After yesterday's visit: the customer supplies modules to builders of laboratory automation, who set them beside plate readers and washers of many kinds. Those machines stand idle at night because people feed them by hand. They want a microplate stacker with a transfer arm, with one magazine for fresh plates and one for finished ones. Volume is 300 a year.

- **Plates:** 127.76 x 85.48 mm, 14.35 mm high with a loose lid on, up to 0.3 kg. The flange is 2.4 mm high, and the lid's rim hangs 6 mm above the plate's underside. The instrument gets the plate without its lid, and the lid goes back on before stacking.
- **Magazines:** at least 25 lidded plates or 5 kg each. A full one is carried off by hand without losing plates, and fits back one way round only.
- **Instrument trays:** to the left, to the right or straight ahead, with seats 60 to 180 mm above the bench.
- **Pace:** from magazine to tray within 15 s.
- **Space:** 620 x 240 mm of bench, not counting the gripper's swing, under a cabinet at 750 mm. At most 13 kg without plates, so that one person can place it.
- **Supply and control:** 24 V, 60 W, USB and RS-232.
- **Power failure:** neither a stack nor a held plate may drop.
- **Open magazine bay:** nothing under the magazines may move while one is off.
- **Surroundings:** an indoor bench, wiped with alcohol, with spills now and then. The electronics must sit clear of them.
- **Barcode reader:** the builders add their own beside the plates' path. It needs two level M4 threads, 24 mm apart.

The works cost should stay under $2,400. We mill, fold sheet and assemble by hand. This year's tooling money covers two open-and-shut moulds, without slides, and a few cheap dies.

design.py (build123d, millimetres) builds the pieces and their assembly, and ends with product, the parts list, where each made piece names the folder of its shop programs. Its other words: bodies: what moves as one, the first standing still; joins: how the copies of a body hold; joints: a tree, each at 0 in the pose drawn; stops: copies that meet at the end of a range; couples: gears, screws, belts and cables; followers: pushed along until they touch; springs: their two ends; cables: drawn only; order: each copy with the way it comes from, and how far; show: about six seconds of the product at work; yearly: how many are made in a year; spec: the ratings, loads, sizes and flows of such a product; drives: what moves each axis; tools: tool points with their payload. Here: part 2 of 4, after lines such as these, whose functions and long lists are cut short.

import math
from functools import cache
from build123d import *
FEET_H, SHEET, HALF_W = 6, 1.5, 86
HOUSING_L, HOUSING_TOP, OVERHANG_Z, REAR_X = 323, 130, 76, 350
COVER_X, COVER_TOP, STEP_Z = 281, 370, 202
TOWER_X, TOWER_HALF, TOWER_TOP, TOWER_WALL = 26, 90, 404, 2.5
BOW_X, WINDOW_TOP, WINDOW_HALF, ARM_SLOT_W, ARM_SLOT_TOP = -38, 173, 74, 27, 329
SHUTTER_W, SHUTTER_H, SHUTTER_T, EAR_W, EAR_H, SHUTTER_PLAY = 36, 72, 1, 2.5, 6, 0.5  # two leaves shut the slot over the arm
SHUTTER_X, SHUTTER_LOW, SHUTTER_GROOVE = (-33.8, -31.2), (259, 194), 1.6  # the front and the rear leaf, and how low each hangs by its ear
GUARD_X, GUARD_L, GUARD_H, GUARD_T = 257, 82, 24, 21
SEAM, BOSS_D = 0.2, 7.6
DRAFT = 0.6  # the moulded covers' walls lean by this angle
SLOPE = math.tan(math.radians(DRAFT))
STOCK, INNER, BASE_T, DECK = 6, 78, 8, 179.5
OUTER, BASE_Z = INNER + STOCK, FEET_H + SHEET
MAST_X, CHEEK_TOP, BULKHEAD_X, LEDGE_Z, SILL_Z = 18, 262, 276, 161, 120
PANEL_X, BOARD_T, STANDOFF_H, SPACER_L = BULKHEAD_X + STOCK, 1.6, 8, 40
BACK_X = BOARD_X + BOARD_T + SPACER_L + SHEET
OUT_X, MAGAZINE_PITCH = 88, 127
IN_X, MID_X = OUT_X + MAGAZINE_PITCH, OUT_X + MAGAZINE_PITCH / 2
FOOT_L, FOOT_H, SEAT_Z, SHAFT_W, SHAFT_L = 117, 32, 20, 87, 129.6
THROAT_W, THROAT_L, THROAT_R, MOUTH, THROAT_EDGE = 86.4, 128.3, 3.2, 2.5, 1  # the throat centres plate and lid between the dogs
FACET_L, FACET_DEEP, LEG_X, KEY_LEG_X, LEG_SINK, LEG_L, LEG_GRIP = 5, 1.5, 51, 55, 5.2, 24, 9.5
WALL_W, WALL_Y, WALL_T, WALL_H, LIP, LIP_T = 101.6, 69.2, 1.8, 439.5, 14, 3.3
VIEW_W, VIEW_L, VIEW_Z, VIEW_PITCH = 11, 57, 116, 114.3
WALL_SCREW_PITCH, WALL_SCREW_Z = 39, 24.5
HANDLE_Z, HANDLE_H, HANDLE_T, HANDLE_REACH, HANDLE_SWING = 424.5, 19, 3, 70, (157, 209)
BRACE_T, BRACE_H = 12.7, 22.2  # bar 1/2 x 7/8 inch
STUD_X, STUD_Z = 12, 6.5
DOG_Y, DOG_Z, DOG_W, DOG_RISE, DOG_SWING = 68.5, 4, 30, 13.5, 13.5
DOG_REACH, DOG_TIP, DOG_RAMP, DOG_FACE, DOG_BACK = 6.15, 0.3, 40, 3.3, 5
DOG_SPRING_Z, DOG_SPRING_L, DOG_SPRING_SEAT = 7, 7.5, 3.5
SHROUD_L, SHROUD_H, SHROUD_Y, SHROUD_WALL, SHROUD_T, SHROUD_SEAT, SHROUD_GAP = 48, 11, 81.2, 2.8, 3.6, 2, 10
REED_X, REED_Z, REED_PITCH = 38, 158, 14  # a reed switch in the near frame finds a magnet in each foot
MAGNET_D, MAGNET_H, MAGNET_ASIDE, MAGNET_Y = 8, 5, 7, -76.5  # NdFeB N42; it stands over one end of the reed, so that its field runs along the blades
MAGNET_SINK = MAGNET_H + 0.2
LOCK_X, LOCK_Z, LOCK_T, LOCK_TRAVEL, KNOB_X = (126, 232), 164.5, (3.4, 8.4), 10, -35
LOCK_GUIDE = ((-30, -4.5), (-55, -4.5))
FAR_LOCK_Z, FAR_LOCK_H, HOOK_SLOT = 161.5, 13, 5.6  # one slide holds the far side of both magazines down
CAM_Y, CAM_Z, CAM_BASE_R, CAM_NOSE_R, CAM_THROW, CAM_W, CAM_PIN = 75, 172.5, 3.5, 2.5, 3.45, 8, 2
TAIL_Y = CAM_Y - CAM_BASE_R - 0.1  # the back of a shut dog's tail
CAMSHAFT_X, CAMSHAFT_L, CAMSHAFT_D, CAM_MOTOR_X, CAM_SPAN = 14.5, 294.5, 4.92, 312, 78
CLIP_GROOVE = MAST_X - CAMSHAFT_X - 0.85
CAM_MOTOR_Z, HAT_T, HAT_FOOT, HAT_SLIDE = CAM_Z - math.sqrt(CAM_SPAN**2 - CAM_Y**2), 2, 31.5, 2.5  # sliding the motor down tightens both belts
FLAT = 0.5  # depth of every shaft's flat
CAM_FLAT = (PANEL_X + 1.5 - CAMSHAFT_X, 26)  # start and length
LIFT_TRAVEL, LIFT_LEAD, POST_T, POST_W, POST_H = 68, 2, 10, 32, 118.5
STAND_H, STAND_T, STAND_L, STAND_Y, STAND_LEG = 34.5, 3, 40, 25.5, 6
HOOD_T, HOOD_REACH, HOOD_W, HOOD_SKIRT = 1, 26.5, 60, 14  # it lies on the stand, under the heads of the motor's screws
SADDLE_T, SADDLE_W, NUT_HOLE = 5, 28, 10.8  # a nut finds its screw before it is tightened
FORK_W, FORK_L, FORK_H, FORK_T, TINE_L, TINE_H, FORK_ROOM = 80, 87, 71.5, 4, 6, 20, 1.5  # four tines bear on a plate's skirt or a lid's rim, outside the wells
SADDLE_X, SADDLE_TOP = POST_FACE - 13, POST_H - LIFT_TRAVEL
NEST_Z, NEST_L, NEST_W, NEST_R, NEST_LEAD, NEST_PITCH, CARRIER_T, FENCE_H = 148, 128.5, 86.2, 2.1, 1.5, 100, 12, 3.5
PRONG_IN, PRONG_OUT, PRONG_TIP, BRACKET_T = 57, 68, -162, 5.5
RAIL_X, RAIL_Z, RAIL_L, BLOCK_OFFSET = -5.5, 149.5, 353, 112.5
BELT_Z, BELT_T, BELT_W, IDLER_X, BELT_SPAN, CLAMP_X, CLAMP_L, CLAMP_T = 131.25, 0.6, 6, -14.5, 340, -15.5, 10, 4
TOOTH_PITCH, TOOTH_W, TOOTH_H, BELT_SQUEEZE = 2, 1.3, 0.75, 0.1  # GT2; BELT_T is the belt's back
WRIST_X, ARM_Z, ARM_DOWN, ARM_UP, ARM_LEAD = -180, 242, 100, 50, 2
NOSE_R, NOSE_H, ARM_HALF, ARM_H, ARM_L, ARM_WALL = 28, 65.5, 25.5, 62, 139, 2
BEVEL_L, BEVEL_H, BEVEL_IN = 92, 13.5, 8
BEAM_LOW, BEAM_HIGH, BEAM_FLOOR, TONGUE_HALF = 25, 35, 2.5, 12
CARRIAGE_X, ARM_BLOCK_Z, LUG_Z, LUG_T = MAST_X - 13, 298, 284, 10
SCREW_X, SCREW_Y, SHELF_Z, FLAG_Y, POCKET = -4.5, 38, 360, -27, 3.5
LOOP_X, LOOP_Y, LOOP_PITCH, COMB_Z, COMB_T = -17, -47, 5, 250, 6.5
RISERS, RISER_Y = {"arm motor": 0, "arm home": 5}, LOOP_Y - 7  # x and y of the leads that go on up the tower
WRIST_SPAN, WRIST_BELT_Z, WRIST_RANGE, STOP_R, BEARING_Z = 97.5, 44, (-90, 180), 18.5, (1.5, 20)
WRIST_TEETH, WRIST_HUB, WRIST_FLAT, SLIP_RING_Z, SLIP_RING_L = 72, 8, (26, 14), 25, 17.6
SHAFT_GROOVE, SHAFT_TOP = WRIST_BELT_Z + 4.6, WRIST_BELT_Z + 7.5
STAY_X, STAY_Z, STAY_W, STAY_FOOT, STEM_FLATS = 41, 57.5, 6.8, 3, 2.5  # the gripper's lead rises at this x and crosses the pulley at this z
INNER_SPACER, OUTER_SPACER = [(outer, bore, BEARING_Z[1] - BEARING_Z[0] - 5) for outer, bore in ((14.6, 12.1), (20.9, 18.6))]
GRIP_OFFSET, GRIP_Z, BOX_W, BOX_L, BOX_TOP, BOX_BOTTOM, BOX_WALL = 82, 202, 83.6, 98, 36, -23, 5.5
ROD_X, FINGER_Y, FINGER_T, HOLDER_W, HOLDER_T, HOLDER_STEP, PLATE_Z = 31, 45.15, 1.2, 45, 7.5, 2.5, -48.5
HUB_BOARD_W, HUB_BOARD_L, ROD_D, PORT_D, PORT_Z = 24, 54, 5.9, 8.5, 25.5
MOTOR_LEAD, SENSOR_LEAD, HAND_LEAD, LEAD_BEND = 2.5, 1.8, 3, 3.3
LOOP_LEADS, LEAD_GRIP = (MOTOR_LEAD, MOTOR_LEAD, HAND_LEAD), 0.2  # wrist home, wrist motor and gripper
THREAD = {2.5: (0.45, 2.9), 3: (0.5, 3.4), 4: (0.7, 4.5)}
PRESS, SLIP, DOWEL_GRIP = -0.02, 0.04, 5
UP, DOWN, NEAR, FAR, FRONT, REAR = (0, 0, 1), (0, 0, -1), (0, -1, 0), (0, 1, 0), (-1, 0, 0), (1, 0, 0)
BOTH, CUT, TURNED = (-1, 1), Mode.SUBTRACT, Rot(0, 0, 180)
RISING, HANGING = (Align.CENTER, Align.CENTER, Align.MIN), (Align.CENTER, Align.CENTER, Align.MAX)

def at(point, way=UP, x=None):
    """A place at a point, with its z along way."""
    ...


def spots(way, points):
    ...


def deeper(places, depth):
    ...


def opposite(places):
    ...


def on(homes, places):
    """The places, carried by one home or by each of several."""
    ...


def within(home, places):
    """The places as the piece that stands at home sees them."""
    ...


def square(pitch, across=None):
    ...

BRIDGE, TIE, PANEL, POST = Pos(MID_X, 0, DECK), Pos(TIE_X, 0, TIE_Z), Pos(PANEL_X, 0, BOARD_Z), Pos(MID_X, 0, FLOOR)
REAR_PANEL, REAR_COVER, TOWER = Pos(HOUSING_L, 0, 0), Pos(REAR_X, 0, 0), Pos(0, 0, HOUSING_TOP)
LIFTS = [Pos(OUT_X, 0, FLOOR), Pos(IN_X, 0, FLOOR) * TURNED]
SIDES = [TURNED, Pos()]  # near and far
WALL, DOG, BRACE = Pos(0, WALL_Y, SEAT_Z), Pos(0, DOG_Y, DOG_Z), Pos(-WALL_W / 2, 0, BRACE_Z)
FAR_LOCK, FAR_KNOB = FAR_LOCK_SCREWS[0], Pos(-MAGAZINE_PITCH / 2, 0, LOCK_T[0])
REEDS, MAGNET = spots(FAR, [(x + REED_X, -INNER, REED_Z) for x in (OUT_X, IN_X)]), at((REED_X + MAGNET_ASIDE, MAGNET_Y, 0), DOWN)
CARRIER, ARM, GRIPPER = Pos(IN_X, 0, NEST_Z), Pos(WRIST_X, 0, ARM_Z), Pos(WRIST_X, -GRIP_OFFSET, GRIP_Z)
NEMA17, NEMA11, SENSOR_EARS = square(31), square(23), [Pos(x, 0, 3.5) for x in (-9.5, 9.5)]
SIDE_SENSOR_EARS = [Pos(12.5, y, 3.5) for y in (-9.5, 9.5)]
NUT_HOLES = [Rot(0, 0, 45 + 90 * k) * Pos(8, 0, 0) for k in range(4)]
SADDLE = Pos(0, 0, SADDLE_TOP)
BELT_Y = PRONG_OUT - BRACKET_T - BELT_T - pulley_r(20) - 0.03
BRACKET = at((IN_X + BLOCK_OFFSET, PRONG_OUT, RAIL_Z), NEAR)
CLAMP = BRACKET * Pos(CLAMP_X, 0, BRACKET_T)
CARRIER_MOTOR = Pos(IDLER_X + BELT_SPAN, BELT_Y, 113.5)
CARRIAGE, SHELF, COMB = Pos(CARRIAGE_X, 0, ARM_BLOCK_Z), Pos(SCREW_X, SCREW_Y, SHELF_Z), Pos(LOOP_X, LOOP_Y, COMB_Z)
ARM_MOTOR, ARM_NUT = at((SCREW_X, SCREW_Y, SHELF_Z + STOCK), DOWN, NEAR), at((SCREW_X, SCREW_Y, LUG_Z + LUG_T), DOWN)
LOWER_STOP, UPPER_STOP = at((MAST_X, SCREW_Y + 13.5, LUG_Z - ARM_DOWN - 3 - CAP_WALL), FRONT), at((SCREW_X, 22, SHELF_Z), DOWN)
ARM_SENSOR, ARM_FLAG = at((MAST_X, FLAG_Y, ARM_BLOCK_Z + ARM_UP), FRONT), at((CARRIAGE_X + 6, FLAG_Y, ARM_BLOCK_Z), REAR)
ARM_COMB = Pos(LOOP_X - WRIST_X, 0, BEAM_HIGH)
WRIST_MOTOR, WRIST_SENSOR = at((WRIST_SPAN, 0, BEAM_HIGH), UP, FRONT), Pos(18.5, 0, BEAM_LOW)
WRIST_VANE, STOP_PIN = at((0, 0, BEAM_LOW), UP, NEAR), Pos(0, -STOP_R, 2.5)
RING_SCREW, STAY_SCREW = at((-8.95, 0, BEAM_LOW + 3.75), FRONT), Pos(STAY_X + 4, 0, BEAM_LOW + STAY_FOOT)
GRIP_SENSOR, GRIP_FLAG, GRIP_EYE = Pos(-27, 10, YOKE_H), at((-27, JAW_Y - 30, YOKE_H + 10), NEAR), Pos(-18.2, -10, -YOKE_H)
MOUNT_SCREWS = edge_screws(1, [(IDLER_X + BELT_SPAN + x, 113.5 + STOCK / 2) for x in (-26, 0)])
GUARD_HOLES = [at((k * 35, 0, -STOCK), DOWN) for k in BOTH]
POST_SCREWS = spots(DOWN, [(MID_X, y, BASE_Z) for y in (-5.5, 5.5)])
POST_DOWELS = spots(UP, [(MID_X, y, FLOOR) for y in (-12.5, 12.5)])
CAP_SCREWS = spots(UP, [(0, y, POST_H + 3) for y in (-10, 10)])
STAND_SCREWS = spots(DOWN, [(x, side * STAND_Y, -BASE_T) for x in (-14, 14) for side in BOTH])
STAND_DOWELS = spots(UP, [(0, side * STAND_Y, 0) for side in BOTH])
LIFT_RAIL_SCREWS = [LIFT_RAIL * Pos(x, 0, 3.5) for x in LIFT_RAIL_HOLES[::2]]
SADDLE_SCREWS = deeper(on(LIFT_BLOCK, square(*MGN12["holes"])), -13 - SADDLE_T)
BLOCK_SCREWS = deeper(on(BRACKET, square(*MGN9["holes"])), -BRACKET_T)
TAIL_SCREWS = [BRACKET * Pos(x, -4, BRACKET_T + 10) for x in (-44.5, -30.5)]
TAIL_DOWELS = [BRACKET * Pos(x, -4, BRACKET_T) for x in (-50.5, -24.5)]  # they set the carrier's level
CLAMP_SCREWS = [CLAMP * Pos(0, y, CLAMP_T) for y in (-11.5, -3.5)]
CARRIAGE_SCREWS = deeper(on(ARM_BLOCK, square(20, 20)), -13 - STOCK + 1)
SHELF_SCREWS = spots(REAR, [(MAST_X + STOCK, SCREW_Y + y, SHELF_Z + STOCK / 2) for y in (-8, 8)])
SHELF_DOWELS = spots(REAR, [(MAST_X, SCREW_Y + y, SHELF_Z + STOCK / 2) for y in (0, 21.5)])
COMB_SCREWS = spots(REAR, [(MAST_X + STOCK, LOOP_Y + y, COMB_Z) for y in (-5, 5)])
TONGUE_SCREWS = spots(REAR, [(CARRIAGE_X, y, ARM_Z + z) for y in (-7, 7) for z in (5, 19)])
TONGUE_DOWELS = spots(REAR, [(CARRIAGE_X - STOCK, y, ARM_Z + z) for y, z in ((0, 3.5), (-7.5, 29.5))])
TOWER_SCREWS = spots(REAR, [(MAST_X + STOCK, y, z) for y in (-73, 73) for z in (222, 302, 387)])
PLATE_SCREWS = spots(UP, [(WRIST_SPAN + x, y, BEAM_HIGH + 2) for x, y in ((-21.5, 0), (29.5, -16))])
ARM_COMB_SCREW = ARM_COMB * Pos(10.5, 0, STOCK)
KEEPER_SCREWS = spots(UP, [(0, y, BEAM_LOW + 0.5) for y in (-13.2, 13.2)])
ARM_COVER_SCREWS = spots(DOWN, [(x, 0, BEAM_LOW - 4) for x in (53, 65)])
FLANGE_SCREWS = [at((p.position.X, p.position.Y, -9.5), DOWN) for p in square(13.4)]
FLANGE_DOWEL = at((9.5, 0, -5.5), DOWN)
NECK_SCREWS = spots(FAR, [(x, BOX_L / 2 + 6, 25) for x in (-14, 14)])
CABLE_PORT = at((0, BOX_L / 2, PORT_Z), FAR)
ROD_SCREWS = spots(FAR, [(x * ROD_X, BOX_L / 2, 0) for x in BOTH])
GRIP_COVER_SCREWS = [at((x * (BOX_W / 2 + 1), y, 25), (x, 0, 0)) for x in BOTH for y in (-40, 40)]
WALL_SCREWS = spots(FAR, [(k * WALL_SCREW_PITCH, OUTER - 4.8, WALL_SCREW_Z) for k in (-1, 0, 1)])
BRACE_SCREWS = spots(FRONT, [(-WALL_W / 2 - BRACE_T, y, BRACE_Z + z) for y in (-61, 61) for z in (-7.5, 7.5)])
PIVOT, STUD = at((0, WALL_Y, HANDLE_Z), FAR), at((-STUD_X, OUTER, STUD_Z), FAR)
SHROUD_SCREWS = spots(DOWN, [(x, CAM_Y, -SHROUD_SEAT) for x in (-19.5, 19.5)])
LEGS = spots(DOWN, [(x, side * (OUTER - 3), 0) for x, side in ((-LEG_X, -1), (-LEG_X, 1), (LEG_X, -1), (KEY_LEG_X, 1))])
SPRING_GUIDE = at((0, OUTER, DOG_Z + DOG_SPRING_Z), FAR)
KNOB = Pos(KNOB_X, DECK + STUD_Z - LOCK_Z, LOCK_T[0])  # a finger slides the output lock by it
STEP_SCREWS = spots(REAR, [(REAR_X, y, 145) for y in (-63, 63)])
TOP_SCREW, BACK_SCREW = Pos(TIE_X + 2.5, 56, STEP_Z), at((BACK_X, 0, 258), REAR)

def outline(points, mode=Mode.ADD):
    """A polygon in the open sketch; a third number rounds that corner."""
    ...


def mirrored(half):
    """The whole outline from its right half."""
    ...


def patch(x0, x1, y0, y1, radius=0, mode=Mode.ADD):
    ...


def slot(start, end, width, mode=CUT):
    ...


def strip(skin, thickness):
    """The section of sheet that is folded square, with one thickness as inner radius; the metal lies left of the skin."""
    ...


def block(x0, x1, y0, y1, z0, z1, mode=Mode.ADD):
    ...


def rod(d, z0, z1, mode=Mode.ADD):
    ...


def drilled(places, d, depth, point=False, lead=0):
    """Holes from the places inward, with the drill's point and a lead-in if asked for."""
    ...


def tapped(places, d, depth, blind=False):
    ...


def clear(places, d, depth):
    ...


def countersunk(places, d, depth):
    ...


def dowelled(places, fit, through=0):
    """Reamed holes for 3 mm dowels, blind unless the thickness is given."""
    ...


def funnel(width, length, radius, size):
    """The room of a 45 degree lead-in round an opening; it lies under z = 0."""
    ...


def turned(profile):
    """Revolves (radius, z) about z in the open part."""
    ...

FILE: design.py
def make_rear_cover():
    front, back, low, bend, edge = COVER_X - REAR_X, BACK_X - REAR_X, HOUSING_TOP + SEAM, 2 * SHEET, HALF_W - SHEET - SEAM
    notch_x, notch_z = GUARD_X + GUARD_L / 2 + 2 - REAR_X, HOUSING_TOP + GUARD_H + 1.5
    with BuildPart() as part:
        with BuildSketch(Plane.XZ):
            strip([(0, low), (0, STEP_Z), (back, STEP_Z), (back, COVER_TOP), (front, COVER_TOP)], SHEET)
        extrude(amount=edge, both=True)
        for side in BOTH:
            block(-bend - 1, 0, side * (HALF_W - bend - 1), side * HALF_W, low, STEP_Z, CUT)
        with BuildSketch(Plane.XY.offset(low)):
            strip([(-bend - 1, -HALF_W), (0, -HALF_W), (0, HALF_W), (-bend - 1, HALF_W)], SHEET)
        extrude(amount=STEP_Z - low - bend - 1)
        with BuildSketch(Plane.XZ.offset(HALF_W), Plane.XZ.offset(SHEET - HALF_W)):
            outline([(notch_x, low), (-bend, low), (-bend, STEP_Z), (back, STEP_Z, 1.5), (back, COVER_TOP, bend), (front, COVER_TOP), (front, notch_z), (notch_x, notch_z, 8)])
        extrude(amount=-SHEET)
        clear(within(REAR_COVER, [*STEP_SCREWS, TOP_SCREW, BACK_SCREW]), 3, SHEET)
    return part.part


def tower_body(wall):
    """The tower's skin, wall less all round: flat sides, slanted shoulders and a bowed middle, with draft toward its open back."""
    back, deep, high = TOWER_X + wall, TOWER_X - BOW_X + 1, TOWER_TOP - HOUSING_TOP - wall
    half = [(-32 + wall, 62 - 0.9 * wall), (-14 + 0.7 * wall, 68 - 0.8 * wall), (-6 + 0.8 * wall, TOWER_HALF - wall - 32 * SLOPE), (back, TOWER_HALF - wall)]
    with BuildPart() as body:
        with BuildSketch() as plan:
            with BuildLine():
                Polyline(*half, *[(x, -y) for x, y in reversed(half)])
                ThreePointArc((half[0][0], -half[0][1]), (BOW_X + wall, 0), half[0])
            make_face()
            for (x, y), radius in zip(half, (7 - wall, 2 + wall, 5 - wall)):
                fillet([plan.vertices().sort_by_distance((x, side * y, 0))[0] for side in BOTH], radius)
        extrude(amount=high + 1)
        with BuildSketch(Plane.XZ):
            outline([(back, SEAM - wall), (back, high), (back - deep - wall, high - deep * SLOPE), (back - deep - wall, SEAM - wall + deep * SLOPE)])
        extrude(amount=TOWER_HALF + 1, both=True, mode=Mode.INTERSECT)
        fillet(body.faces().sort_by(Axis.Z)[-1].edges().filter_by(lambda e: e.center().X < TOWER_X - 1), 0.6 if wall else 1.8)
    return body.part


def insert_bosses(places, length):
    """Bosses for M3 heat-set inserts, cored down to the wall."""
    with BuildPart() as bosses:
        with Locations(*places):
            Cone(BOSS_D / 2 + length * SLOPE, BOSS_D / 2, length, align=HANGING)
            Cone(2 - length * SLOPE, 2, length, align=HANGING, mode=CUT)
        drilled(places, 4, 5)
    return bosses.part


def make_tower_cover():
    with BuildPart() as room:
        add(tower_body(TOWER_WALL))
        add(insert_bosses(deeper(within(TOWER, TOWER_SCREWS), STOCK), 40), mode=CUT)
    with BuildPart() as part:
        add(tower_body(0))
        add(room.part, mode=CUT)
        with BuildSketch(Plane.YZ.offset(BOW_X)):
            outline(mirrored([(WINDOW_HALF, -5), (WINDOW_HALF, WINDOW_TOP - HOUSING_TOP, 3), (ARM_SLOT_W / 2, WINDOW_TOP - HOUSING_TOP, 2), (ARM_SLOT_W / 2, ARM_SLOT_TOP - HOUSING_TOP, 2)]))
        extrude(amount=-BOW_X, taper=-DRAFT, mode=CUT)
    return part.part


def make_shutter():  # it rides on the arm's tongue until its ear lands on a ledge of the guide
    half = SHUTTER_W / 2
    with BuildPart() as part:
        with BuildSketch(Plane.YZ):
            outline([(4 - half, 0, 1), (half - 4, 0, 1), (half, 8, 3), (half, SHUTTER_H - EAR_H), (half + EAR_W, SHUTTER_H - EAR_H, 0.5), (half + EAR_W, SHUTTER_H, 0.5),
                     (-half, SHUTTER_H, 1), (-half, 8, 3)])
        extrude(amount=SHUTTER_T / 2, both=True)
    return part.part


def make_shutter_guide():  # glued behind the cover's slot, up against its roof; each leaf has a groove of its own
    way, low, top = SHUTTER_W / 2 + SHUTTER_PLAY, min(SHUTTER_LOW) - HOUSING_TOP, TOWER_TOP - HOUSING_TOP
    fronts, backs = (BOW_X, SHUTTER_X[1] - SHUTTER_GROOVE / 2), [x + SHUTTER_GROOVE / 2 for x in SHUTTER_X]
    with BuildPart() as part:
        with BuildSketch(Plane.YZ.offset(BOW_X)):
            patch(-way - 7, way + 7, low, top, 2)
            patch(-ARM_SLOT_W / 2, ARM_SLOT_W / 2, low - 10, top - 20, 4, CUT)
        extrude(amount=backs[1] + 1.5 - BOW_X)
        add(tower_body(TOWER_WALL), mode=Mode.INTERSECT)
        for side, front, back, hang in zip(BOTH, fronts, backs, SHUTTER_LOW):
            block(front, back, -way, way, low, top, CUT)
            block(front, back, 0, side * (way + EAR_W), hang + SHUTTER_H - EAR_H - HOUSING_TOP, top, CUT)
    return part.part


def make_guard():
    with BuildPart() as part:
        with BuildSketch():
            RectangleRounded(GUARD_L, GUARD_H - 2 * SEAM, 5)
        extrude(amount=GUARD_T)
        chamfer(part.edges().group_by(Axis.Z)[-1], 0.8)
        with BuildSketch():  # room for the plate sensor
            RectangleRounded(GUARD_L - 22, GUARD_H - 3.4, 3.2)
        extrude(amount=GUARD_T - 2, mode=CUT)
        tapped(deeper(GUARD_HOLES, STOCK), 3, 8, blind=True)
    return part.part


def lock_grooves(k):
    """Cuts the slot for the shoulder screw and, in the back, the groove that guides and stops the lock."""
    x, y = LOCK_GUIDE[k]
    with BuildSketch() as through:
        slot((-0.3, 0), (LOCK_TRAVEL + (0.3, 4)[k], 0), 5.3, Mode.ADD)
    extrude(through.sketch, amount=max(LOCK_T), mode=CUT)
    with BuildSketch() as groove:
        slot((x + 0.1, y), (x + LOCK_TRAVEL - 0.1, y), 3.2, Mode.ADD)
    extrude(groove.sketch, amount=2.3, mode=CUT)


def bayonet(k, width):
    """The way of the magazine's stud: down from above, then sideways under the hook."""
    x, y = (OUT_X, IN_X)[k] + STUD_X - LOCK_X[k], DECK + STUD_Z - LOCK_Z
    with BuildSketch() as way:
        slot((x - 0.3, y), (x + LOCK_TRAVEL, y), width, Mode.ADD)
        slot((x + LOCK_TRAVEL, y), (x + LOCK_TRAVEL, y + 20), width, Mode.ADD)
    return way.sketch


def make_output_lock():
    with BuildPart() as part:
        with BuildSketch():
            outline([(-45, -10, 3), (31, -10, 1), (31, 14.5, 1), (17, 14.5, 4), (16, 29, 7), (-45, 29, 3)])
        extrude(amount=LOCK_T[1])
        block(-41, 40, -20, 40, LOCK_T[0], LOCK_T[1], CUT)  # leaves the finger rib
        extrude(bayonet(0, HOOK_SLOT), amount=LOCK_T[0], mode=CUT)
        tapped([KNOB], 4, LOCK_T[0])
        lock_grooves(0)
    return part.part


def make_input_lock():
    with BuildPart() as part:
        with BuildSketch():
            outline([(-77, -10, 1), (35, -10, 2), (35, 29, 8), (-34, 29, 5), (-37.5, 14.5, 4), (-77, 14.5, 1)])
        extrude(amount=LOCK_T[1])
        block(-80, -64, -20, 40, 0, LOCK_T[0] + 0.3, CUT)  # laps over the output lock
        extrude(bayonet(1, 9.6), amount=7.4, mode=CUT)
        lock_grooves(1)
    return part.part


def make_far_lock():  # a hook for each magazine's far stud; the ends of its first slot are its stops
    stud, half = DECK + STUD_Z - FAR_LOCK_Z, FAR_LOCK_H / 2
    with BuildPart() as part:
        with BuildSketch():
            outline([(-MAGAZINE_PITCH - 17, -half, 3), (9, -half, 3), (9, stud + 7.5, 5), (-6.5, stud + 7.5, 1), (-6.5, half, 5.2), (9 - MAGAZINE_PITCH, half, 5.2),
                     (9 - MAGAZINE_PITCH, stud + 7.5, 5), (-6.5 - MAGAZINE_PITCH, stud + 7.5, 1), (-6.5 - MAGAZINE_PITCH, half, 5.2), (-MAGAZINE_PITCH - 17, half, 3)])
            for x, spare in ((0, -0.15), (-MAGAZINE_PITCH, 0.5)):
                slot((x + 0.5, stud), (x - LOCK_TRAVEL, stud), HOOK_SLOT)
                slot((x + spare, 0), (x - LOCK_TRAVEL - spare, 0), 5.3)
        extrude(amount=LOCK_T[0])
        tapped([FAR_KNOB], 4, LOCK_T[0])
    return part.part


# ---------------------------------------------------------------- lifts
def make_lift_post():
    with BuildPart() as part:
        Box(POST_T, POST_W, POST_H, align=RISING)
        tapped(deeper(within(POST, on(LIFTS[0], LIFT_RAIL_SCREWS)), 3.5), 3, POST_T)
        tapped(deeper(within(POST, POST_SCREWS), BASE_T), 4, 10, blind=True)
        dowelled(opposite(within(POST, POST_DOWELS)), SLIP)
        tapped(deeper(CAP_SCREWS, 3), 3, 7, blind=True)
    return part.part


def make_stop_cap():
    with BuildPart() as part:
        with BuildSketch():
            RectangleRounded(POST_T + 22, POST_W, 3)
        extrude(amount=3)
        countersunk(deeper(CAP_SCREWS, POST_H), 3, 3)
    return part.part


def make_motor_stand():
    inner = STAND_Y - STAND_LEG / 2
    with BuildPart() as part:
        Box(STAND_L, 2 * STAND_Y + STAND_LEG, STAND_H + STAND_T, align=RISING)
        block(-STAND_L, STAND_L, -inner, inner, 0, STAND_H, CUT)
        drilled([at((0, 0, STAND_H), DOWN)], 22.1, STAND_T, lead=0.3)  # NEMA 17 pilot
        clear(deeper(NEMA17, -STAND_H - STAND_T), 3, STAND_T)
        tapped(deeper(STAND_SCREWS, BASE_T), 3, 9, blind=True)
        dowelled(opposite(STAND_DOWELS), SLIP)
    return part.part


def make_drip_hood():  # one half; two slide in under the lift's nut and meet at the screw, with silicone in their joint
    top = STAND_H + STAND_T
    with BuildPart() as part:
        with BuildSketch(Plane.XZ):
            strip([(0.1, top), (HOOD_REACH, top), (HOOD_REACH, top - HOOD_SKIRT)], HOOD_T)
        extrude(amount=HOOD_W / 2, both=True)
        drilled([Pos(0, 0, top + HOOD_T)], 9, HOOD_T)
        clear(deeper(NEMA17[2:], -top - HOOD_T), 3, HOOD_T)
    return part.part


def make_lift_saddle():
    leg = SADDLE_TOP - 6
    with BuildPart() as part:
        with BuildSketch(Plane.XZ):
            outline([(-14.5, 0), (SADDLE_X, 0), (SADDLE_X, -leg), (SADDLE_X - 2, -leg), (SADDLE_X - 2, 9 - leg), (SADDLE_X - SADDLE_T, 9 - leg),
                     (SADDLE_X - SADDLE_T, -SADDLE_T), (-14.5, -SADDLE_T)])
        extrude(amount=SADDLE_W / 2, both=True)
        drilled([Pos()], NUT_HOLE, SADDLE_T)
        clear(NUT_HOLES + within(SADDLE, SADDLE_SCREWS), 3, SADDLE_T)
    return part.part


def make_lift_fork():
    with BuildPart() as part:
        with BuildSketch(Plane.YZ):
            outline(mirrored([(FORK_W / 2, 0), (FORK_W / 2, FORK_H), (FORK_W / 2 - FORK_T, FORK_H), (FORK_W / 2 - FORK_T, FORK_T)]))
        extrude(amount=FORK_L / 2, both=True)
        block(TINE_L - FORK_L / 2, FORK_L / 2 - TINE_L, -FORK_W, FORK_W, FORK_H - TINE_H, FORK_H, CUT)
        drilled([Pos(0, 0, FORK_T)], NUT_HOLE, FORK_T)
        clear(deeper(NUT_HOLES, -FORK_T), 3, FORK_T)
    return part.part


# ---------------------------------------------------------------- dog cams
def make_camshaft():  # its play in the pressed bushes lets it bow under its belt
    r, groove = CAMSHAFT_D / 2, CLIP_GROOVE
    with BuildPart() as part:
        turned([(0, 0), (r - 0.4, 0), (r, 0.4), (r, groove), (2, groove), (2, groove + 0.75), (r, groove + 0.75), (r, CAMSHAFT_L - 0.4), (r - 0.4, CAMSHAFT_L), (0, CAMSHAFT_L)])
        block(r - FLAT, r + 1, -r, r, CAM_FLAT[0], sum(CAM_FLAT), CUT)
        drilled(spots(FAR, [(0, r, x - CAMSHAFT_X) for x in (OUT_X, IN_X)]), CAM_PIN + PRESS, CAMSHAFT_D)  # a cross pin places and times each cam
    return part.part


def make_dog_cam():
    with BuildPart() as part:
        with BuildSketch():
            Circle(CAM_BASE_R)
            with Locations((CAM_THROW, 0)):
                Circle(CAM_NOSE_R)
            lean = (CAM_BASE_R - CAM_NOSE_R) / CAM_THROW
            flank = [(CAM_BASE_R * lean, CAM_BASE_R * math.sqrt(1 - lean**2)), (CAM_THROW + CAM_NOSE_R * lean, CAM_NOSE_R * math.sqrt(1 - lean**2))]
            outline([*flank, *[(x, -y) for x, y in reversed(flank)]])
        extrude(amount=CAM_W / 2, both=True)
        drilled([Pos(0, 0, CAM_W / 2)], 5, CAM_W)
        drilled([at((CAM_THROW + CAM_NOSE_R, 0, 0), REAR)], CAM_PIN + SLIP, CAM_THROW + CAM_NOSE_R + CAM_BASE_R)
    return part.part


def vane(bore, hub, high, reach, nose):
    """A collar with a finger that passes through a slotted sensor."""
    with BuildPart() as part:
        rod(nose, 0, 0.6)
        rod(hub, 0.6, high)
        with BuildSketch(Plane.XY.offset(high - 1.6)) as finger:
            Circle(hub / 2)
            patch(0, reach, -2.5, 2.5)
            fillet(finger.vertices().filter_by(lambda v: 1 < v.X < hub / 2), 2.5)
        extrude(amount=1.6)
        drilled([Pos(0, 0, high)], bore, high, lead=0.3)
        tapped([at((-hub / 2, 0, high / 2), FRONT)], 3, hub / 2)
    return part.part


def make_cam_vane():
    return vane(5, 11, 7.2, 12, 7)


def make_cam_motor_bracket():
    high, leg, toe = CAM_MOTOR_X - PANEL_X, 19, HAT_FOOT + 7
    with BuildPart() as part:
        with BuildSketch(Plane.XZ):
            strip([(-toe, 0), (-leg, 0), (-leg, high - HAT_T), (leg, high - HAT_T), (leg, 0), (toe, 0)], HAT_T)
        extrude(amount=15, both=True)
        drilled([Pos(0, 0, high)], 22.2, HAT_T)  # NEMA 11 pilot
        clear(deeper(NEMA11, -high), 2.5, HAT_T)
        with BuildSketch():
            for k in BOTH:
                slot((k * HAT_FOOT - HAT_SLIDE, 0), (k * HAT_FOOT + HAT_SLIDE, 0), 3.4, Mode.ADD)
        extrude(amount=HAT_T, mode=CUT)
    return part.part


# ---------------------------------------------------------------- carrier
def make_carrier():
    end, tail, bottom, way = BULKHEAD_X - IN_X - 6, PRONG_OUT - BRACKET_T, FENCE_H - CARRIER_T, FORK_L / 2 + FORK_ROOM
    with BuildPart() as part:
        with BuildSketch(Plane.XY.offset(bottom)):  # the rear cross bar steps forward round the home sensor
            outline([(PRONG_TIP, -PRONG_OUT, 2), (end, -PRONG_OUT, 1), (end, -15, 1), (42, -15, 4), (42, -1, 4), (end, -1), (end, 1), (42, 1, 4), (42, 15, 4), (end, 15, 1),
                     (end, tail - 10, 4), (91, tail - 10, 1), (91, tail), (end - 2, tail, 3.5), (end - 2, PRONG_OUT, 1), (PRONG_TIP, PRONG_OUT, 2), (PRONG_TIP, PRONG_IN, 2),
                     (way - NEST_PITCH, PRONG_IN, 4), (way - NEST_PITCH, -PRONG_IN, 4), (PRONG_TIP, -PRONG_IN, 2)])
            outline([(-way, -PRONG_IN, 4), (way, -PRONG_IN, 4), (way, -24, 4), (33, -24, 4), (33, 24, 4), (way, 24, 4), (way, PRONG_IN, 4), (-way, PRONG_IN, 4)], CUT)
        extrude(amount=CARRIER_T)
        with BuildSketch(Plane.XY.offset(-4)):  # the cross bars lie under the fingers
            patch(-70, end + 5, 4 - PRONG_IN, PRONG_IN - 10)
        extrude(amount=CARRIER_T, mode=CUT)
        for x in (0, -NEST_PITCH):
            with Locations((x, 0, 0)):
                add(nest(), mode=CUT)
        clear(within(CARRIER, TAIL_SCREWS), 3, 10)
        dowelled(opposite(within(CARRIER, TAIL_DOWELS)), SLIP, 10)
    return part.part


def nest():
    """The room of any ANSI/SLAS 1 plate, whose corners may be as small as R1.58, with a lead-in and open sides."""
    with BuildPart() as room:
        with BuildSketch():
            RectangleRounded(NEST_W, NEST_L, NEST_R)
        extrude(amount=FENCE_H)
        with Locations((0, 0, FENCE_H)):
            add(funnel(NEST_W, NEST_L, NEST_R, NEST_LEAD))
        Box(56, 2 * INNER, FENCE_H, align=RISING)
    return room.part


def make_carrier_bracket():
    low, front, rear = BELT_Z - BELT_W / 2 - 0.5 - RAIL_Z, CLAMP_X - CLAMP_L / 2, CLAMP_X + CLAMP_L / 2
    with BuildPart() as part:
        with BuildSketch():
            outline([(-55, -10, 1), (front, -10, 3.2), (front, low, 1), (rear, low, 1), (rear, -12, 3.2), (12, -12, 2), (12, 11.2, 2), (-13, 11.2, 4), (-26, 2, 6), (-55, 2, 1)])
        extrude(amount=BRACKET_T)
        countersunk(within(BRACKET, BLOCK_SCREWS), 3, BRACKET_T)
        tapped(within(BRACKET, deeper(TAIL_SCREWS, 10) + deeper(CLAMP_SCREWS, CLAMP_T)), 3, BRACKET_T)
        dowelled(within(BRACKET, TAIL_DOWELS), PRESS, BRACKET_T)
    return part.part


def make_belt_clamp():  # its grooves take five teeth of the GT2 belt, and the lands between them squeeze the belt's back
    low, gap = BELT_Z - BELT_W / 2 - 0.5 - RAIL_Z, BELT_T - BELT_SQUEEZE
    with BuildPart() as part:
        with BuildSketch():
            outline([(-CLAMP_L / 2, low), (CLAMP_L / 2, low), (CLAMP_L / 2, 0, 1), (-CLAMP_L / 2, 0, 1)])
        extrude(amount=CLAMP_T)
        block(-CLAMP_L, CLAMP_L, low, low + BELT_W + 1.5, 0, gap, CUT)
        with BuildSketch(Plane.XY.offset(gap)):
            for k in range(-2, 3):
                slot((k * TOOTH_PITCH, low - 1), (k * TOOTH_PITCH, low + BELT_W + 0.7), TOOTH_W, Mode.ADD)
        extrude(amount=TOOTH_H, mode=CUT)
        clear(within(CLAMP, CLAMP_SCREWS), 3, CLAMP_T)
    return part.part


def make_carrier_motor_mount():
    with BuildPart() as part:
        with BuildSketch():
            outline([(-21, -21, 3), (21, -21, 3), (21, INNER - BELT_Y), (-32, INNER - BELT_Y), (-32, 6, 5)])
        extrude(amount=STOCK)
        drilled([at((0, 0, 0), DOWN)], 22.1, STOCK, lead=0.3)  # NEMA 17 pilot
        clear(deeper(NEMA17, -STOCK), 3, STOCK)
        tapped(deeper(within(CARRIER_MOTOR, MOUNT_SCREWS), STOCK), 3, 7, blind=True)
    return part.part


# ---------------------------------------------------------------- magazines
def make_magazine_foot():
    half, room = FOOT_L / 2, DOG_W / 2 + 0.3
    with BuildPart() as part:
        with BuildSketch():
            outline([(-half, FACET_DEEP - OUTER), (FACET_L - half, -OUTER), (half, -OUTER, 1.5), (half, OUTER, 1.5), (FACET_L - half, OUTER), (-half, OUTER - FACET_DEEP)])
            for side in BOTH:
                patch(side * 49, side * 70, -50, 50, 5, CUT)
            RectangleRounded(THROAT_W, THROAT_L, THROAT_R, mode=CUT)
            with Locations(*square(THROAT_W - 5.2, THROAT_L - 5.2)):  # reliefs for the smallest corner of ANSI/SLAS 1
                Circle(THROAT_R, mode=CUT)
            with Locations([(0, side * (FORK_W - FORK_T) / 2) for side in BOTH]):  # the way of the fork's tines
                RectangleRounded(FORK_L + 2 * FORK_ROOM, FORK_T + 6, THROAT_R, mode=CUT)
        extrude(amount=FOOT_H)
        for place, size in ((at((0, 0, 0), DOWN), MOUTH), (Pos(0, 0, SEAT_Z), THROAT_EDGE)):  # lead-ins from below and from above
            with Locations(place):
                add(funnel(THROAT_W, THROAT_L, THROAT_R, size), mode=CUT)
        with BuildSketch(Plane.XY.offset(SEAT_Z)):
            RectangleRounded(WALL_W + 0.4, 2 * WALL_Y, 3.2)
            Rectangle(FOOT_L + 2, 2 * (WALL_Y - LIP))
        extrude(amount=FOOT_H, mode=CUT)
        for side in BOTH:  # rooms for the dogs and their springs, and lightening pockets
            with BuildSketch():
                patch(-room, room, side * 55, side * (DOG_Y + DOG_SPRING_SEAT + DOG_SPRING_L), 3.2)
                for end in BOTH:
                    patch(end * SHROUD_L / 2, end * (REED_X - 1 if end > side else 46), side * 72.5, side * 81.5, 4.2)
            extrude(amount=DOG_Z + DOG_RISE + 0.6, mode=CUT)
            with BuildSketch():
                patch(-room, room, side * 55, side * (DOG_Y + DOG_BACK - 1), 3.2)
            extrude(amount=SEAT_Z + 0.5, mode=CUT)
        pins = [at((end * FOOT_L / 2, side * DOG_Y, DOG_Z), (end, 0, 0)) for end in BOTH for side in BOTH]
        drilled(pins, 4.5, 33)
        drilled(pins, 4 + PRESS, FOOT_L / 2)
        screws = on(SIDES, WALL_SCREWS)
        drilled(deeper(screws, -4.8), 9, 4.8)
        clear(screws, 4, OUTER - WALL_Y)
        tapped(on(SIDES, [STUD]), 4, 7)
        tapped(deeper(on(SIDES, SHROUD_SCREWS), SHROUD_SEAT), 3, 7, blind=True)
        drilled([MAGNET], MAGNET_D + 0.1, MAGNET_SINK)
        dowelled(on(SIDES, [SPRING_GUIDE]), PRESS, 7)
        drilled(LEGS, 3 + PRESS, LEG_GRIP + 0.5, point=True, lead=0.3)
    return part.part


def wall_section():
    """Three ribs guide the plates and take the screws' threads."""
    half, guide, rib = WALL_W / 2, SHAFT_W / 2, SHAFT_L / 2 - WALL_Y
    return mirrored([(half, 0, 3.2), (half, -LIP, 1), (guide, -LIP, 0.8), (guide, WALL_T - LIP, 0.8), (half - LIP_T, WALL_T - LIP, 0.5), (half - LIP_T, -WALL_T, 0.8),
                     (WALL_SCREW_PITCH + 4.5, -WALL_T), (WALL_SCREW_PITCH + 3.5, rib), (WALL_SCREW_PITCH - 3.5, rib), (WALL_SCREW_PITCH - 4.5, -WALL_T), (4.5, -WALL_T), (3.5, rib)])


def make_magazine_wall():
    with BuildPart() as part:
        with BuildSketch():
            outline(wall_section())
        extrude(amount=WALL_H)
        with BuildSketch(Plane.YZ):  # the lips are rounded where the plates go in
            patch(-LIP - 1, 10 - LIP, WALL_H - 10, WALL_H + 1)
            with Locations((10 - LIP, WALL_H - 10)):
                Circle(10, mode=CUT)
        extrude(amount=WALL_W, both=True, mode=CUT)
        with BuildSketch(Plane.XZ):
            with Locations([(0, VIEW_Z - SEAT_Z + k * VIEW_PITCH) for k in range(3)]):
                SlotOverall(VIEW_L, VIEW_W, rotation=90)
        extrude(amount=LIP, mode=CUT)
        tapped(within(WALL, [*deeper(WALL_SCREWS, OUTER - 4.8 - WALL_Y), PIVOT]), 4, WALL_Y - SHAFT_L / 2)
        lips = [p for p in deeper(BRACE_SCREWS, BRACE_T) if p.position.Y > 0]
        tapped(within(WALL, lips + [at((-p.position.X, p.position.Y, p.position.Z), REAR) for p in lips]), 3, LIP_T)
    return part.part


def make_magazine_brace():
    half = WALL_Y + 0.5 + HANDLE_T
    with BuildPart() as part:
        with BuildSketch(Plane.XZ):
            patch(-BRACE_T, 0, -BRACE_H / 2, BRACE_H / 2, 1)
        extrude(amount=half, both=True)
        drilled([at((-BRACE_T / 2, side * half, 0), (0, side, 0)) for side in BOTH], 8, 30, point=True)
        clear(within(BRACE, BRACE_SCREWS), 3, BRACE_T)
    return part.part


def make_handle():
    half = WALL_Y + 0.5 + HANDLE_T
    with BuildPart() as part:
        with BuildSketch():
            strip([(0, half), (-HANDLE_REACH, half), (-HANDLE_REACH, -half), (0, -half)], HANDLE_T)
        extrude(amount=HANDLE_H / 2, both=True)
        with BuildSketch(Plane.XZ.offset(half), Plane.XZ.offset(HANDLE_T - half)):
            Circle(HANDLE_H / 2)
        extrude(amount=-HANDLE_T)
        drilled([at((0, half, 0), FAR)], 5.3, 2 * half)
    return part.part


def make_dog():  # a load on its tip holds it shut; a rising plate pushes it aside by the ramp under the tip
    tail, root = TAIL_Y - DOG_Y, DOG_RISE - DOG_TIP - (DOG_REACH - DOG_FACE) * math.tan(math.radians(DOG_RAMP))
    with BuildPart() as part:
        with BuildSketch(Plane.YZ):
            outline([(-DOG_REACH, DOG_RISE), (-DOG_REACH, DOG_RISE - DOG_TIP), (-DOG_FACE, root, 4.2), (-DOG_FACE, -2, 4), (0.5, -13.5, 0.8), (tail, -13.5, 0.8),
                     (tail, -3, 4.2), (DOG_BACK, 1.5, 6), (DOG_BACK, DOG_RISE)])
        extrude(amount=DOG_W / 2, both=True)
        drilled([at((DOG_W / 2, 0, 0), REAR)], 4 + SLIP, DOG_W, lead=0.3)
        drilled([at((0, DOG_BACK, DOG_SPRING_Z), FAR)], 5.5, DOG_BACK - DOG_SPRING_SEAT)
    return part.part


def make_dog_shroud():
    # Its fence keeps fingers off the dog's tail, and only the cam passes its gap. Its inner edge is the dog's stop, and is set with a gauge between the tips
    fence, half = SHROUD_Y - SHROUD_WALL, SHROUD_L / 2
    with BuildPart() as part:
        with BuildSketch(Plane.YZ):
            outline([(TAIL_Y, 0), (SHROUD_Y, 0), (SHROUD_Y, -SHROUD_H), (fence, -SHROUD_H), (fence, -SHROUD_T), (TAIL_Y, -SHROUD_T)])
        extrude(amount=half, both=True)
        with BuildSketch():  # a rib in the dog's room bridges the gap
            patch(-11, 11, CAM_Y - 0.5, fence + 0.5, 1)
        extrude(amount=SHROUD_T)
        block(-SHROUD_GAP / 2, SHROUD_GAP / 2, DOG_Y, OUTER, -SHROUD_H, 0, CUT)
        with BuildSketch(Plane.XY.offset(-SHROUD_SEAT)):
            for end in BOTH:
                patch(end * (DOG_W / 2 + 0.5), end * SHROUD_L, DOG_Y - 5, fence, 3.2)
        extrude(amount=-SHROUD_H, mode=CUT)
        clear(SHROUD_SCREWS, 3, SHROUD_SEAT)
    return part.part


def coil(outer, wire, length):
    with BuildPart() as part:
        rod(outer, 0, length)
        rod(outer - 2 * wire, 0, length, CUT)
    return part.part


def make_dog_spring():  # one end sits in the dog's pocket, the other on a pin in the foot
    return coil(4.5, 0.4, DOG_SPRING_L)

# ---------------------------------------------------------------- arm
def make_arm_motor_shelf():
    with BuildPart() as part:
        with BuildSketch():
            outline([(-21.5, -22, 4), (MAST_X - SCREW_X, -22), (MAST_X - SCREW_X, 26), (-21.5, 21, 6)])
        extrude(amount=STOCK)
        drilled([Pos(0, 0, STOCK)], 22.1, STOCK, lead=0.3)  # NEMA 17 pilot
        clear(deeper(NEMA17, -STOCK), 3, STOCK)
        drilled(within(SHELF, [UPPER_STOP]), 6 + PRESS, STOCK)
        tapped(deeper(within(SHELF, SHELF_SCREWS), STOCK), 3, 7, blind=True)
        dowelled(within(SHELF, SHELF_DOWELS), PRESS)
    return part.part


def comb(length, order):
    """A comb's plan in the open sketch; each lead is pressed into a slot narrower than itself."""
    patch(-4, length, -9, 9, 1)
    for k, d in zip((-1, 0, 1), LOOP_LEADS):
        slot((0, order * k * LOOP_PITCH), (-8, order * k * LOOP_PITCH), d - LEAD_GRIP)


def make_cable_comb():  # holds the fixed end of the arm's cable loop
    with BuildPart() as part:
        with BuildSketch():
            comb(MAST_X + POCKET - LOOP_X, -1)
            for x, d in zip(RISERS.values(), (MOTOR_LEAD, SENSOR_LEAD)):
                slot((x - LOOP_X, RISER_Y - LOOP_Y), (x - LOOP_X, RISER_Y - LOOP_Y - 5), d - LEAD_GRIP)
        extrude(amount=COMB_T / 2, both=True)
        tapped(deeper(within(COMB, COMB_SCREWS), STOCK - POCKET), 3, 9, blind=True)
    return part.part


def make_arm_comb():  # holds the loop's moving end; the carriage keeps it from turning
    with BuildPart() as part:
        with BuildSketch():
            comb(CARRIAGE_X - STOCK - SEAM - LOOP_X, 1)
        extrude(amount=STOCK)
        clear(within(ARM_COMB, [ARM_COMB_SCREW]), 3, STOCK)
    return part.part


def make_arm_carriage():
    low, lug = ARM_Z - ARM_BLOCK_Z, LUG_Z - ARM_BLOCK_Z
    with BuildPart() as part:
        with BuildSketch(Plane.YZ):
            outline([(-TONGUE_HALF, low, 1), (TONGUE_HALF, low, 1), (14, lug - 14, 8), (24, lug, 4), (SCREW_Y + 15, lug), (SCREW_Y + 15, lug + LUG_T), (15, lug + LUG_T, 4),
                     (15, 16, 3), (-15, 16, 3), (-15, 5, 4), (FLAG_Y - 5, 5, 3), (FLAG_Y - 5, -5, 3), (-14, -14, 6)])
        extrude(amount=-STOCK)
        block(-20, -STOCK, 18, SCREW_Y + 15, lug, lug + LUG_T)
        block(-1.5, 0, FLAG_Y - 10, -16, -20, 20, CUT)  # clears the home sensor
        drilled(deeper(within(CARRIAGE, [ARM_NUT]), -LUG_T), NUT_HOLE, LUG_T)
        clear(deeper(within(CARRIAGE, on(ARM_NUT, NUT_HOLES)), -LUG_T), 3, LUG_T)
        clear(within(CARRIAGE, CARRIAGE_SCREWS + TONGUE_SCREWS), 3, STOCK)
        drilled(deeper(within(CARRIAGE, CARRIAGE_SCREWS), -1), 6, 1)
        drilled(deeper(within(CARRIAGE, [ARM_FLAG]), 6), 3 + PRESS, STOCK)
        dowelled(opposite(within(CARRIAGE, TONGUE_DOWELS)), SLIP, STOCK)
    return part.part


def make_arm_beam():
    half, end, root = ARM_HALF - ARM_WALL - 0.5, ARM_L - ARM_WALL - 0.5, CARRIAGE_X - STOCK - WRIST_X
    room, channel, first, last = half - 2.5, TONGUE_HALF - 3, WRIST_RANGE[0] - 91, WRIST_RANGE[1] - 89
    with BuildPart() as part:
        with BuildSketch():
            outline([(0, -half), (end, -half, 5.5), (end, -TONGUE_HALF, 5.2), (root, -TONGUE_HALF), (root, TONGUE_HALF), (end, TONGUE_HALF, 5.2), (end, half, 5.5), (0, half)])
            Circle(half)
        extrude(amount=BEAM_HIGH)
        block(-30, 70, -30, 30, BEAM_LOW, BEAM_HIGH, CUT)
        with BuildSketch(Plane.XY.offset(7)):
            patch(-30, 34, -30, 30)
            Circle(17, mode=CUT)
            outline([(0, -17), (16, -17, 8), (34, -half), (34, half), (16, 17, 8), (0, 17)], CUT)
        extrude(amount=BEAM_LOW, mode=CUT)
        with BuildSketch(Plane.XY.offset(BEAM_FLOOR)):
            outline([(38, -room, 5.2), (121, -room, 5.2), (121, -channel, 6), (root - 11, -channel, 5.2), (root - 11, channel, 5.2),
                     (end - 2.5, channel, 6), (end - 2.5, room, 5.2), (38, room, 5.2), (38, 4.5, 5.2), (80.5, 4.5, 4), (80.5, -4.5, 4), (38, -4.5, 5.2)])
        extrude(amount=BEAM_HIGH, mode=CUT)
        with BuildSketch():  # the way of the wrist's stop pin
            SlotArc(CenterArc((0, 0), STOP_R, first, last - first), 4.4)
        extrude(amount=3, mode=CUT)
        drilled([Pos(0, 0, BEAM_LOW)], 21, BEAM_LOW - BEARING_Z[0], lead=0.3)  # seat of both 6801 bearings
        drilled([Pos(0, 0, BEAM_LOW)], 19, BEAM_LOW)
        tapped(deeper(PLATE_SCREWS, 2) + deeper(KEEPER_SCREWS, 0.5) + deeper([STAY_SCREW], STAY_FOOT) + deeper(on(WRIST_SENSOR, SIDE_SENSOR_EARS), 3.5), 3, 7, blind=True)
        tapped(deeper([*within(ARM, TONGUE_SCREWS), ARM_COMB_SCREW], STOCK), 3, 7, blind=True)
        dowelled(within(ARM, TONGUE_DOWELS), PRESS)
        drilled(deeper(ARM_COVER_SCREWS, 4 - BEAM_LOW), 6.5, BEAM_LOW - 4)
        clear(ARM_COVER_SCREWS, 3, 4)
    return part.part


def arm_body(wall):
    """The arm's skin, wall less all round: a round nose, and a beam whose top edges are bevelled as far as the motor's hump."""
    half, top, slant, nose = ARM_HALF - wall, ARM_H - wall, wall * 0.55, NOSE_H - wall
    with BuildPart() as bevels:
        with BuildSketch(Plane.YZ):
            for side in BOTH:
                outline([(side * half, ARM_H - BEVEL_H - slant), (side * (ARM_HALF - BEVEL_IN - slant), top), (side * half, top)])
        extrude(amount=ARM_L)
        split(bisect_by=Plane((BEVEL_L + wall, 0, ARM_H), z_dir=(-1, 0, 5 * SLOPE)))
    with BuildPart() as body:
        with BuildSketch():
            outline([(0, -half), (ARM_L - wall, -half, 8 - wall), (ARM_L - wall, half, 8 - wall), (0, half)])
        extrude(amount=top, taper=DRAFT)
        if not wall:
            chamfer(body.edges().group_by(Axis.Z)[-1].filter_by(lambda e: e.center().X > 2), 1.5)
        add(bevels.part, mode=CUT)
        turned([(0, 0), (NOSE_R - wall, 0), (NOSE_R - wall - nose * SLOPE, nose, 0.5 if wall else 1.8), (0, nose)])
    return body.part


def make_arm_cover():
    with BuildPart() as room:
        add(arm_body(ARM_WALL))
        add(insert_bosses(deeper(ARM_COVER_SCREWS, 4), 40), mode=CUT)
    with BuildPart() as part:
        add(arm_body(0))
        add(room.part, mode=CUT)
        with BuildSketch(Plane.YZ.offset(ARM_L - 4)):
            outline(mirrored([(TONGUE_HALF + 5.5, 0), (TONGUE_HALF + 5, BEAM_HIGH + 0.8, 1)]))
        extrude(amount=5, mode=CUT)
    return part.part


def make_wrist_motor_plate():
    with BuildPart() as part:
        with BuildSketch():
            patch(-27, 35, -22.5, 22.5, 4)
            Circle(11.1, mode=CUT)  # NEMA 11 pilot
            with Locations(*NEMA11):
                Circle(THREAD[2.5][1] / 2, mode=CUT)
            for screw in PLATE_SCREWS:  # the plate slides to tension the belt
                x, y = screw.position.X - WRIST_SPAN, screw.position.Y
                slot((x - 0.5, y), (x + 1.2, y), 3.4)
        extrude(amount=2)
    return part.part


def make_wrist_shaft():
    r, groove, top = 6, SHAFT_GROOVE, SHAFT_TOP
    with BuildPart() as part:
        turned([(3.5, -5.5), (12.58, -5.5), (12.98, -5.1), (12.98, -1.5), (7.2, -1.5), (7.2, BEARING_Z[0]), (r, BEARING_Z[0]), (r, groove), (5, groove), (5, groove + 1.25),
                (r, groove + 1.25), (r, top - 0.5), (r - 0.5, top), (4, top), (4, SLIP_RING_Z), (3.5, SLIP_RING_Z - 0.3)])
        block(-r, r, r - FLAT, r + 1, WRIST_FLAT[0], sum(WRIST_FLAT), CUT)  # times the vane and the pulley
        clear(deeper([RING_SCREW], 2.95), 3, 3)
        tapped(deeper(FLANGE_SCREWS, 4), 3, 4)
        dowelled([FLANGE_DOWEL], PRESS, 4)
    return part.part


def sleeve(outer, bore, length, edge=0.3):
    with BuildPart() as part:
        turned([(bore / 2, 0), (outer / 2 - edge, 0), (outer / 2, edge), (outer / 2, length - edge), (outer / 2 - edge, length), (bore / 2, length)])
    return part.part


def make_inner_spacer():
    return sleeve(*INNER_SPACER)


def make_outer_spacer():
    return sleeve(*OUTER_SPACER)


def make_wrist_vane():  # its second set screw goes through the shaft's wall and holds the slip ring's case
    with BuildPart() as part:
        add(vane(12.02, 18, 7.5, 23, 14.6))
        tapped(deeper(within(WRIST_VANE, [RING_SCREW]), -0.05), 3, 9)
    return part.part


def make_slip_ring_stay():  # its fork holds the slip ring's stem by the flats, and the same slot grips the lead clear of the pulley
    half, bend, lead, under, low = STAY_W / 2, LEAD_BEND * HAND_LEAD, HAND_LEAD / 2, SHAFT_TOP + 1, SLIP_RING_Z + SLIP_RING_L + 0.7
    foot = BEAM_LOW + STAY_FOOT
    with BuildPart() as part:
        with BuildSketch(Plane.XZ):
            outline([(-half, under), (-half, STAY_Z + lead, 0.5), (STAY_X + 1, STAY_Z + lead, bend + 1), (STAY_X + 1, low + 1), (STAY_X - lead, low - 2), (STAY_X - lead, foot, 1),
                     (STAY_X + 7.5, foot), (STAY_X + 7.5, BEAM_LOW), (STAY_X - 5.5, BEAM_LOW), (STAY_X - 5.5, under, 4)])
        extrude(amount=half, both=True)
        rod(STAY_W - 0.1, low, under)
        with BuildSketch(Plane.XZ):
            outline([(-2.2, low), (4.5, low), (4.5, STAY_Z - lead - 2), (bend, STAY_Z - lead, 5), (STAY_X - lead, STAY_Z - lead, bend - lead), (STAY_X - lead, low - 2),
                     (STAY_X + 5, low - 2), (STAY_X + 5, STAY_Z + 5), (-2.2, STAY_Z + 5)])
        extrude(amount=(HAND_LEAD - LEAD_GRIP) / 2, both=True, mode=CUT)
        clear([STAY_SCREW], 3, STAY_FOOT)
    return part.part


def make_wrist_bracket():
    face, low = BOX_L / 2 - GRIP_OFFSET, 216 - ARM_Z
    with BuildPart() as part:
        with BuildSketch(Plane.XY.offset(low)):
            outline([(-25, face), (25, face), (25, 14, 7), (-25, 14, 7)])
        extrude(amount=-1.5 - low)
        rod(2 * NOSE_R - 1, -7, -1.5)
        block(-25, 25, face - 4, face, GRIP_Z + BOX_TOP - ARM_Z, -1.5)  # a lip that squares the box
        with BuildSketch(Plane.XY.offset(low)):
            patch(-21, 21, face + 6, 10.5, 4.2)
        extrude(amount=-9.5 - low, mode=CUT)
        drilled([Pos(0, 0, -1.5)], 26, 4, lead=0.3)
        drilled([Pos(0, 0, -1.5)], 9, 8)
        clear(FLANGE_SCREWS, 3, 4)
        dowelled(opposite([FLANGE_DOWEL]), SLIP, 4)
        drilled(deeper([STOP_PIN], 4), 4 + PRESS, 8, lead=0.3)
        necks = within(ARM, on(GRIPPER, NECK_SCREWS))
        clear(necks, 3, 6)
        drilled(deeper(necks, face + 6 - 14), 6.5, 4)
        drilled(opposite(within(ARM, on(GRIPPER, [CABLE_PORT]))), PORT_D + 1.3, 6)
    return part.part


# ---------------------------------------------------------------- gripper
def gripper_section():
    outer, inner, roof = BOX_L / 2, BOX_L / 2 - BOX_WALL, BOX_TOP - 3
    return mirrored([(outer, BOX_TOP, 1.5), (outer, BOX_BOTTOM, 0.5), (inner, BOX_BOTTOM, 0.5), (inner, 20.2, 0.5), (36.5, 20.2, 1), (36.5, roof, 1)])


def make_gripper_box():
    with BuildPart() as part:
        with BuildSketch(Plane.YZ):
            outline(gripper_section())
        extrude(amount=BOX_W / 2, both=True)
        with BuildSketch(Plane.XZ):
            patch(-HOLDER_W / 2 - 1.5, HOLDER_W / 2 + 1.5, BOX_BOTTOM - 5, 17, 2.2)
        extrude(amount=BOX_L / 2, both=True, mode=CUT)
        clear(on(SIDES, ROD_SCREWS), 4, BOX_WALL)
        tapped(deeper(NECK_SCREWS, 6), 3, 13)
        tapped(deeper(GRIP_COVER_SCREWS, 1), 3, 6, blind=True)
        drilled([CABLE_PORT], PORT_D, 13)
    return part.part


def make_gripper_cover():
    half, top = BOX_W / 2 + 1, BOX_TOP - 2
    with BuildPart() as part:
        with BuildSketch(Plane.XZ):
            strip([(-half, BOX_BOTTOM + 3), (-half, BOX_BOTTOM), (half, BOX_BOTTOM), (half, BOX_BOTTOM + 3)], 1)
        extrude(amount=BOX_L / 2 - BOX_WALL - 1, both=True)
        with BuildSketch(Plane.YZ.offset(-half), Plane.YZ.offset(half - 1)):
            outline(mirrored([(BOX_L / 2 - 3, BOX_BOTTOM + 2), (BOX_L / 2 - 3, top, 1)]))
        extrude(amount=1)
        clear(GRIP_COVER_SCREWS, 3, 1)
        drilled([at((GRIP_EYE.position.X, GRIP_EYE.position.Y, BOX_BOTTOM), DOWN)], 8, 1)  # window of the plate sensor
    return part.part


def make_guide_rod():  # its play in the pressed bushes lets a jaw run freely on both rods
    r, length = ROD_D / 2, BOX_L - 2 * BOX_WALL
    with BuildPart() as part:
        turned([(0, 0), (r - 0.3, 0), (r, 0.3), (r, length - 0.3), (r - 0.3, length), (0, length)])
        tapped([at((0, 0, 0), DOWN), Pos(0, 0, length)], 4, 7, blind=True)
    return part.part
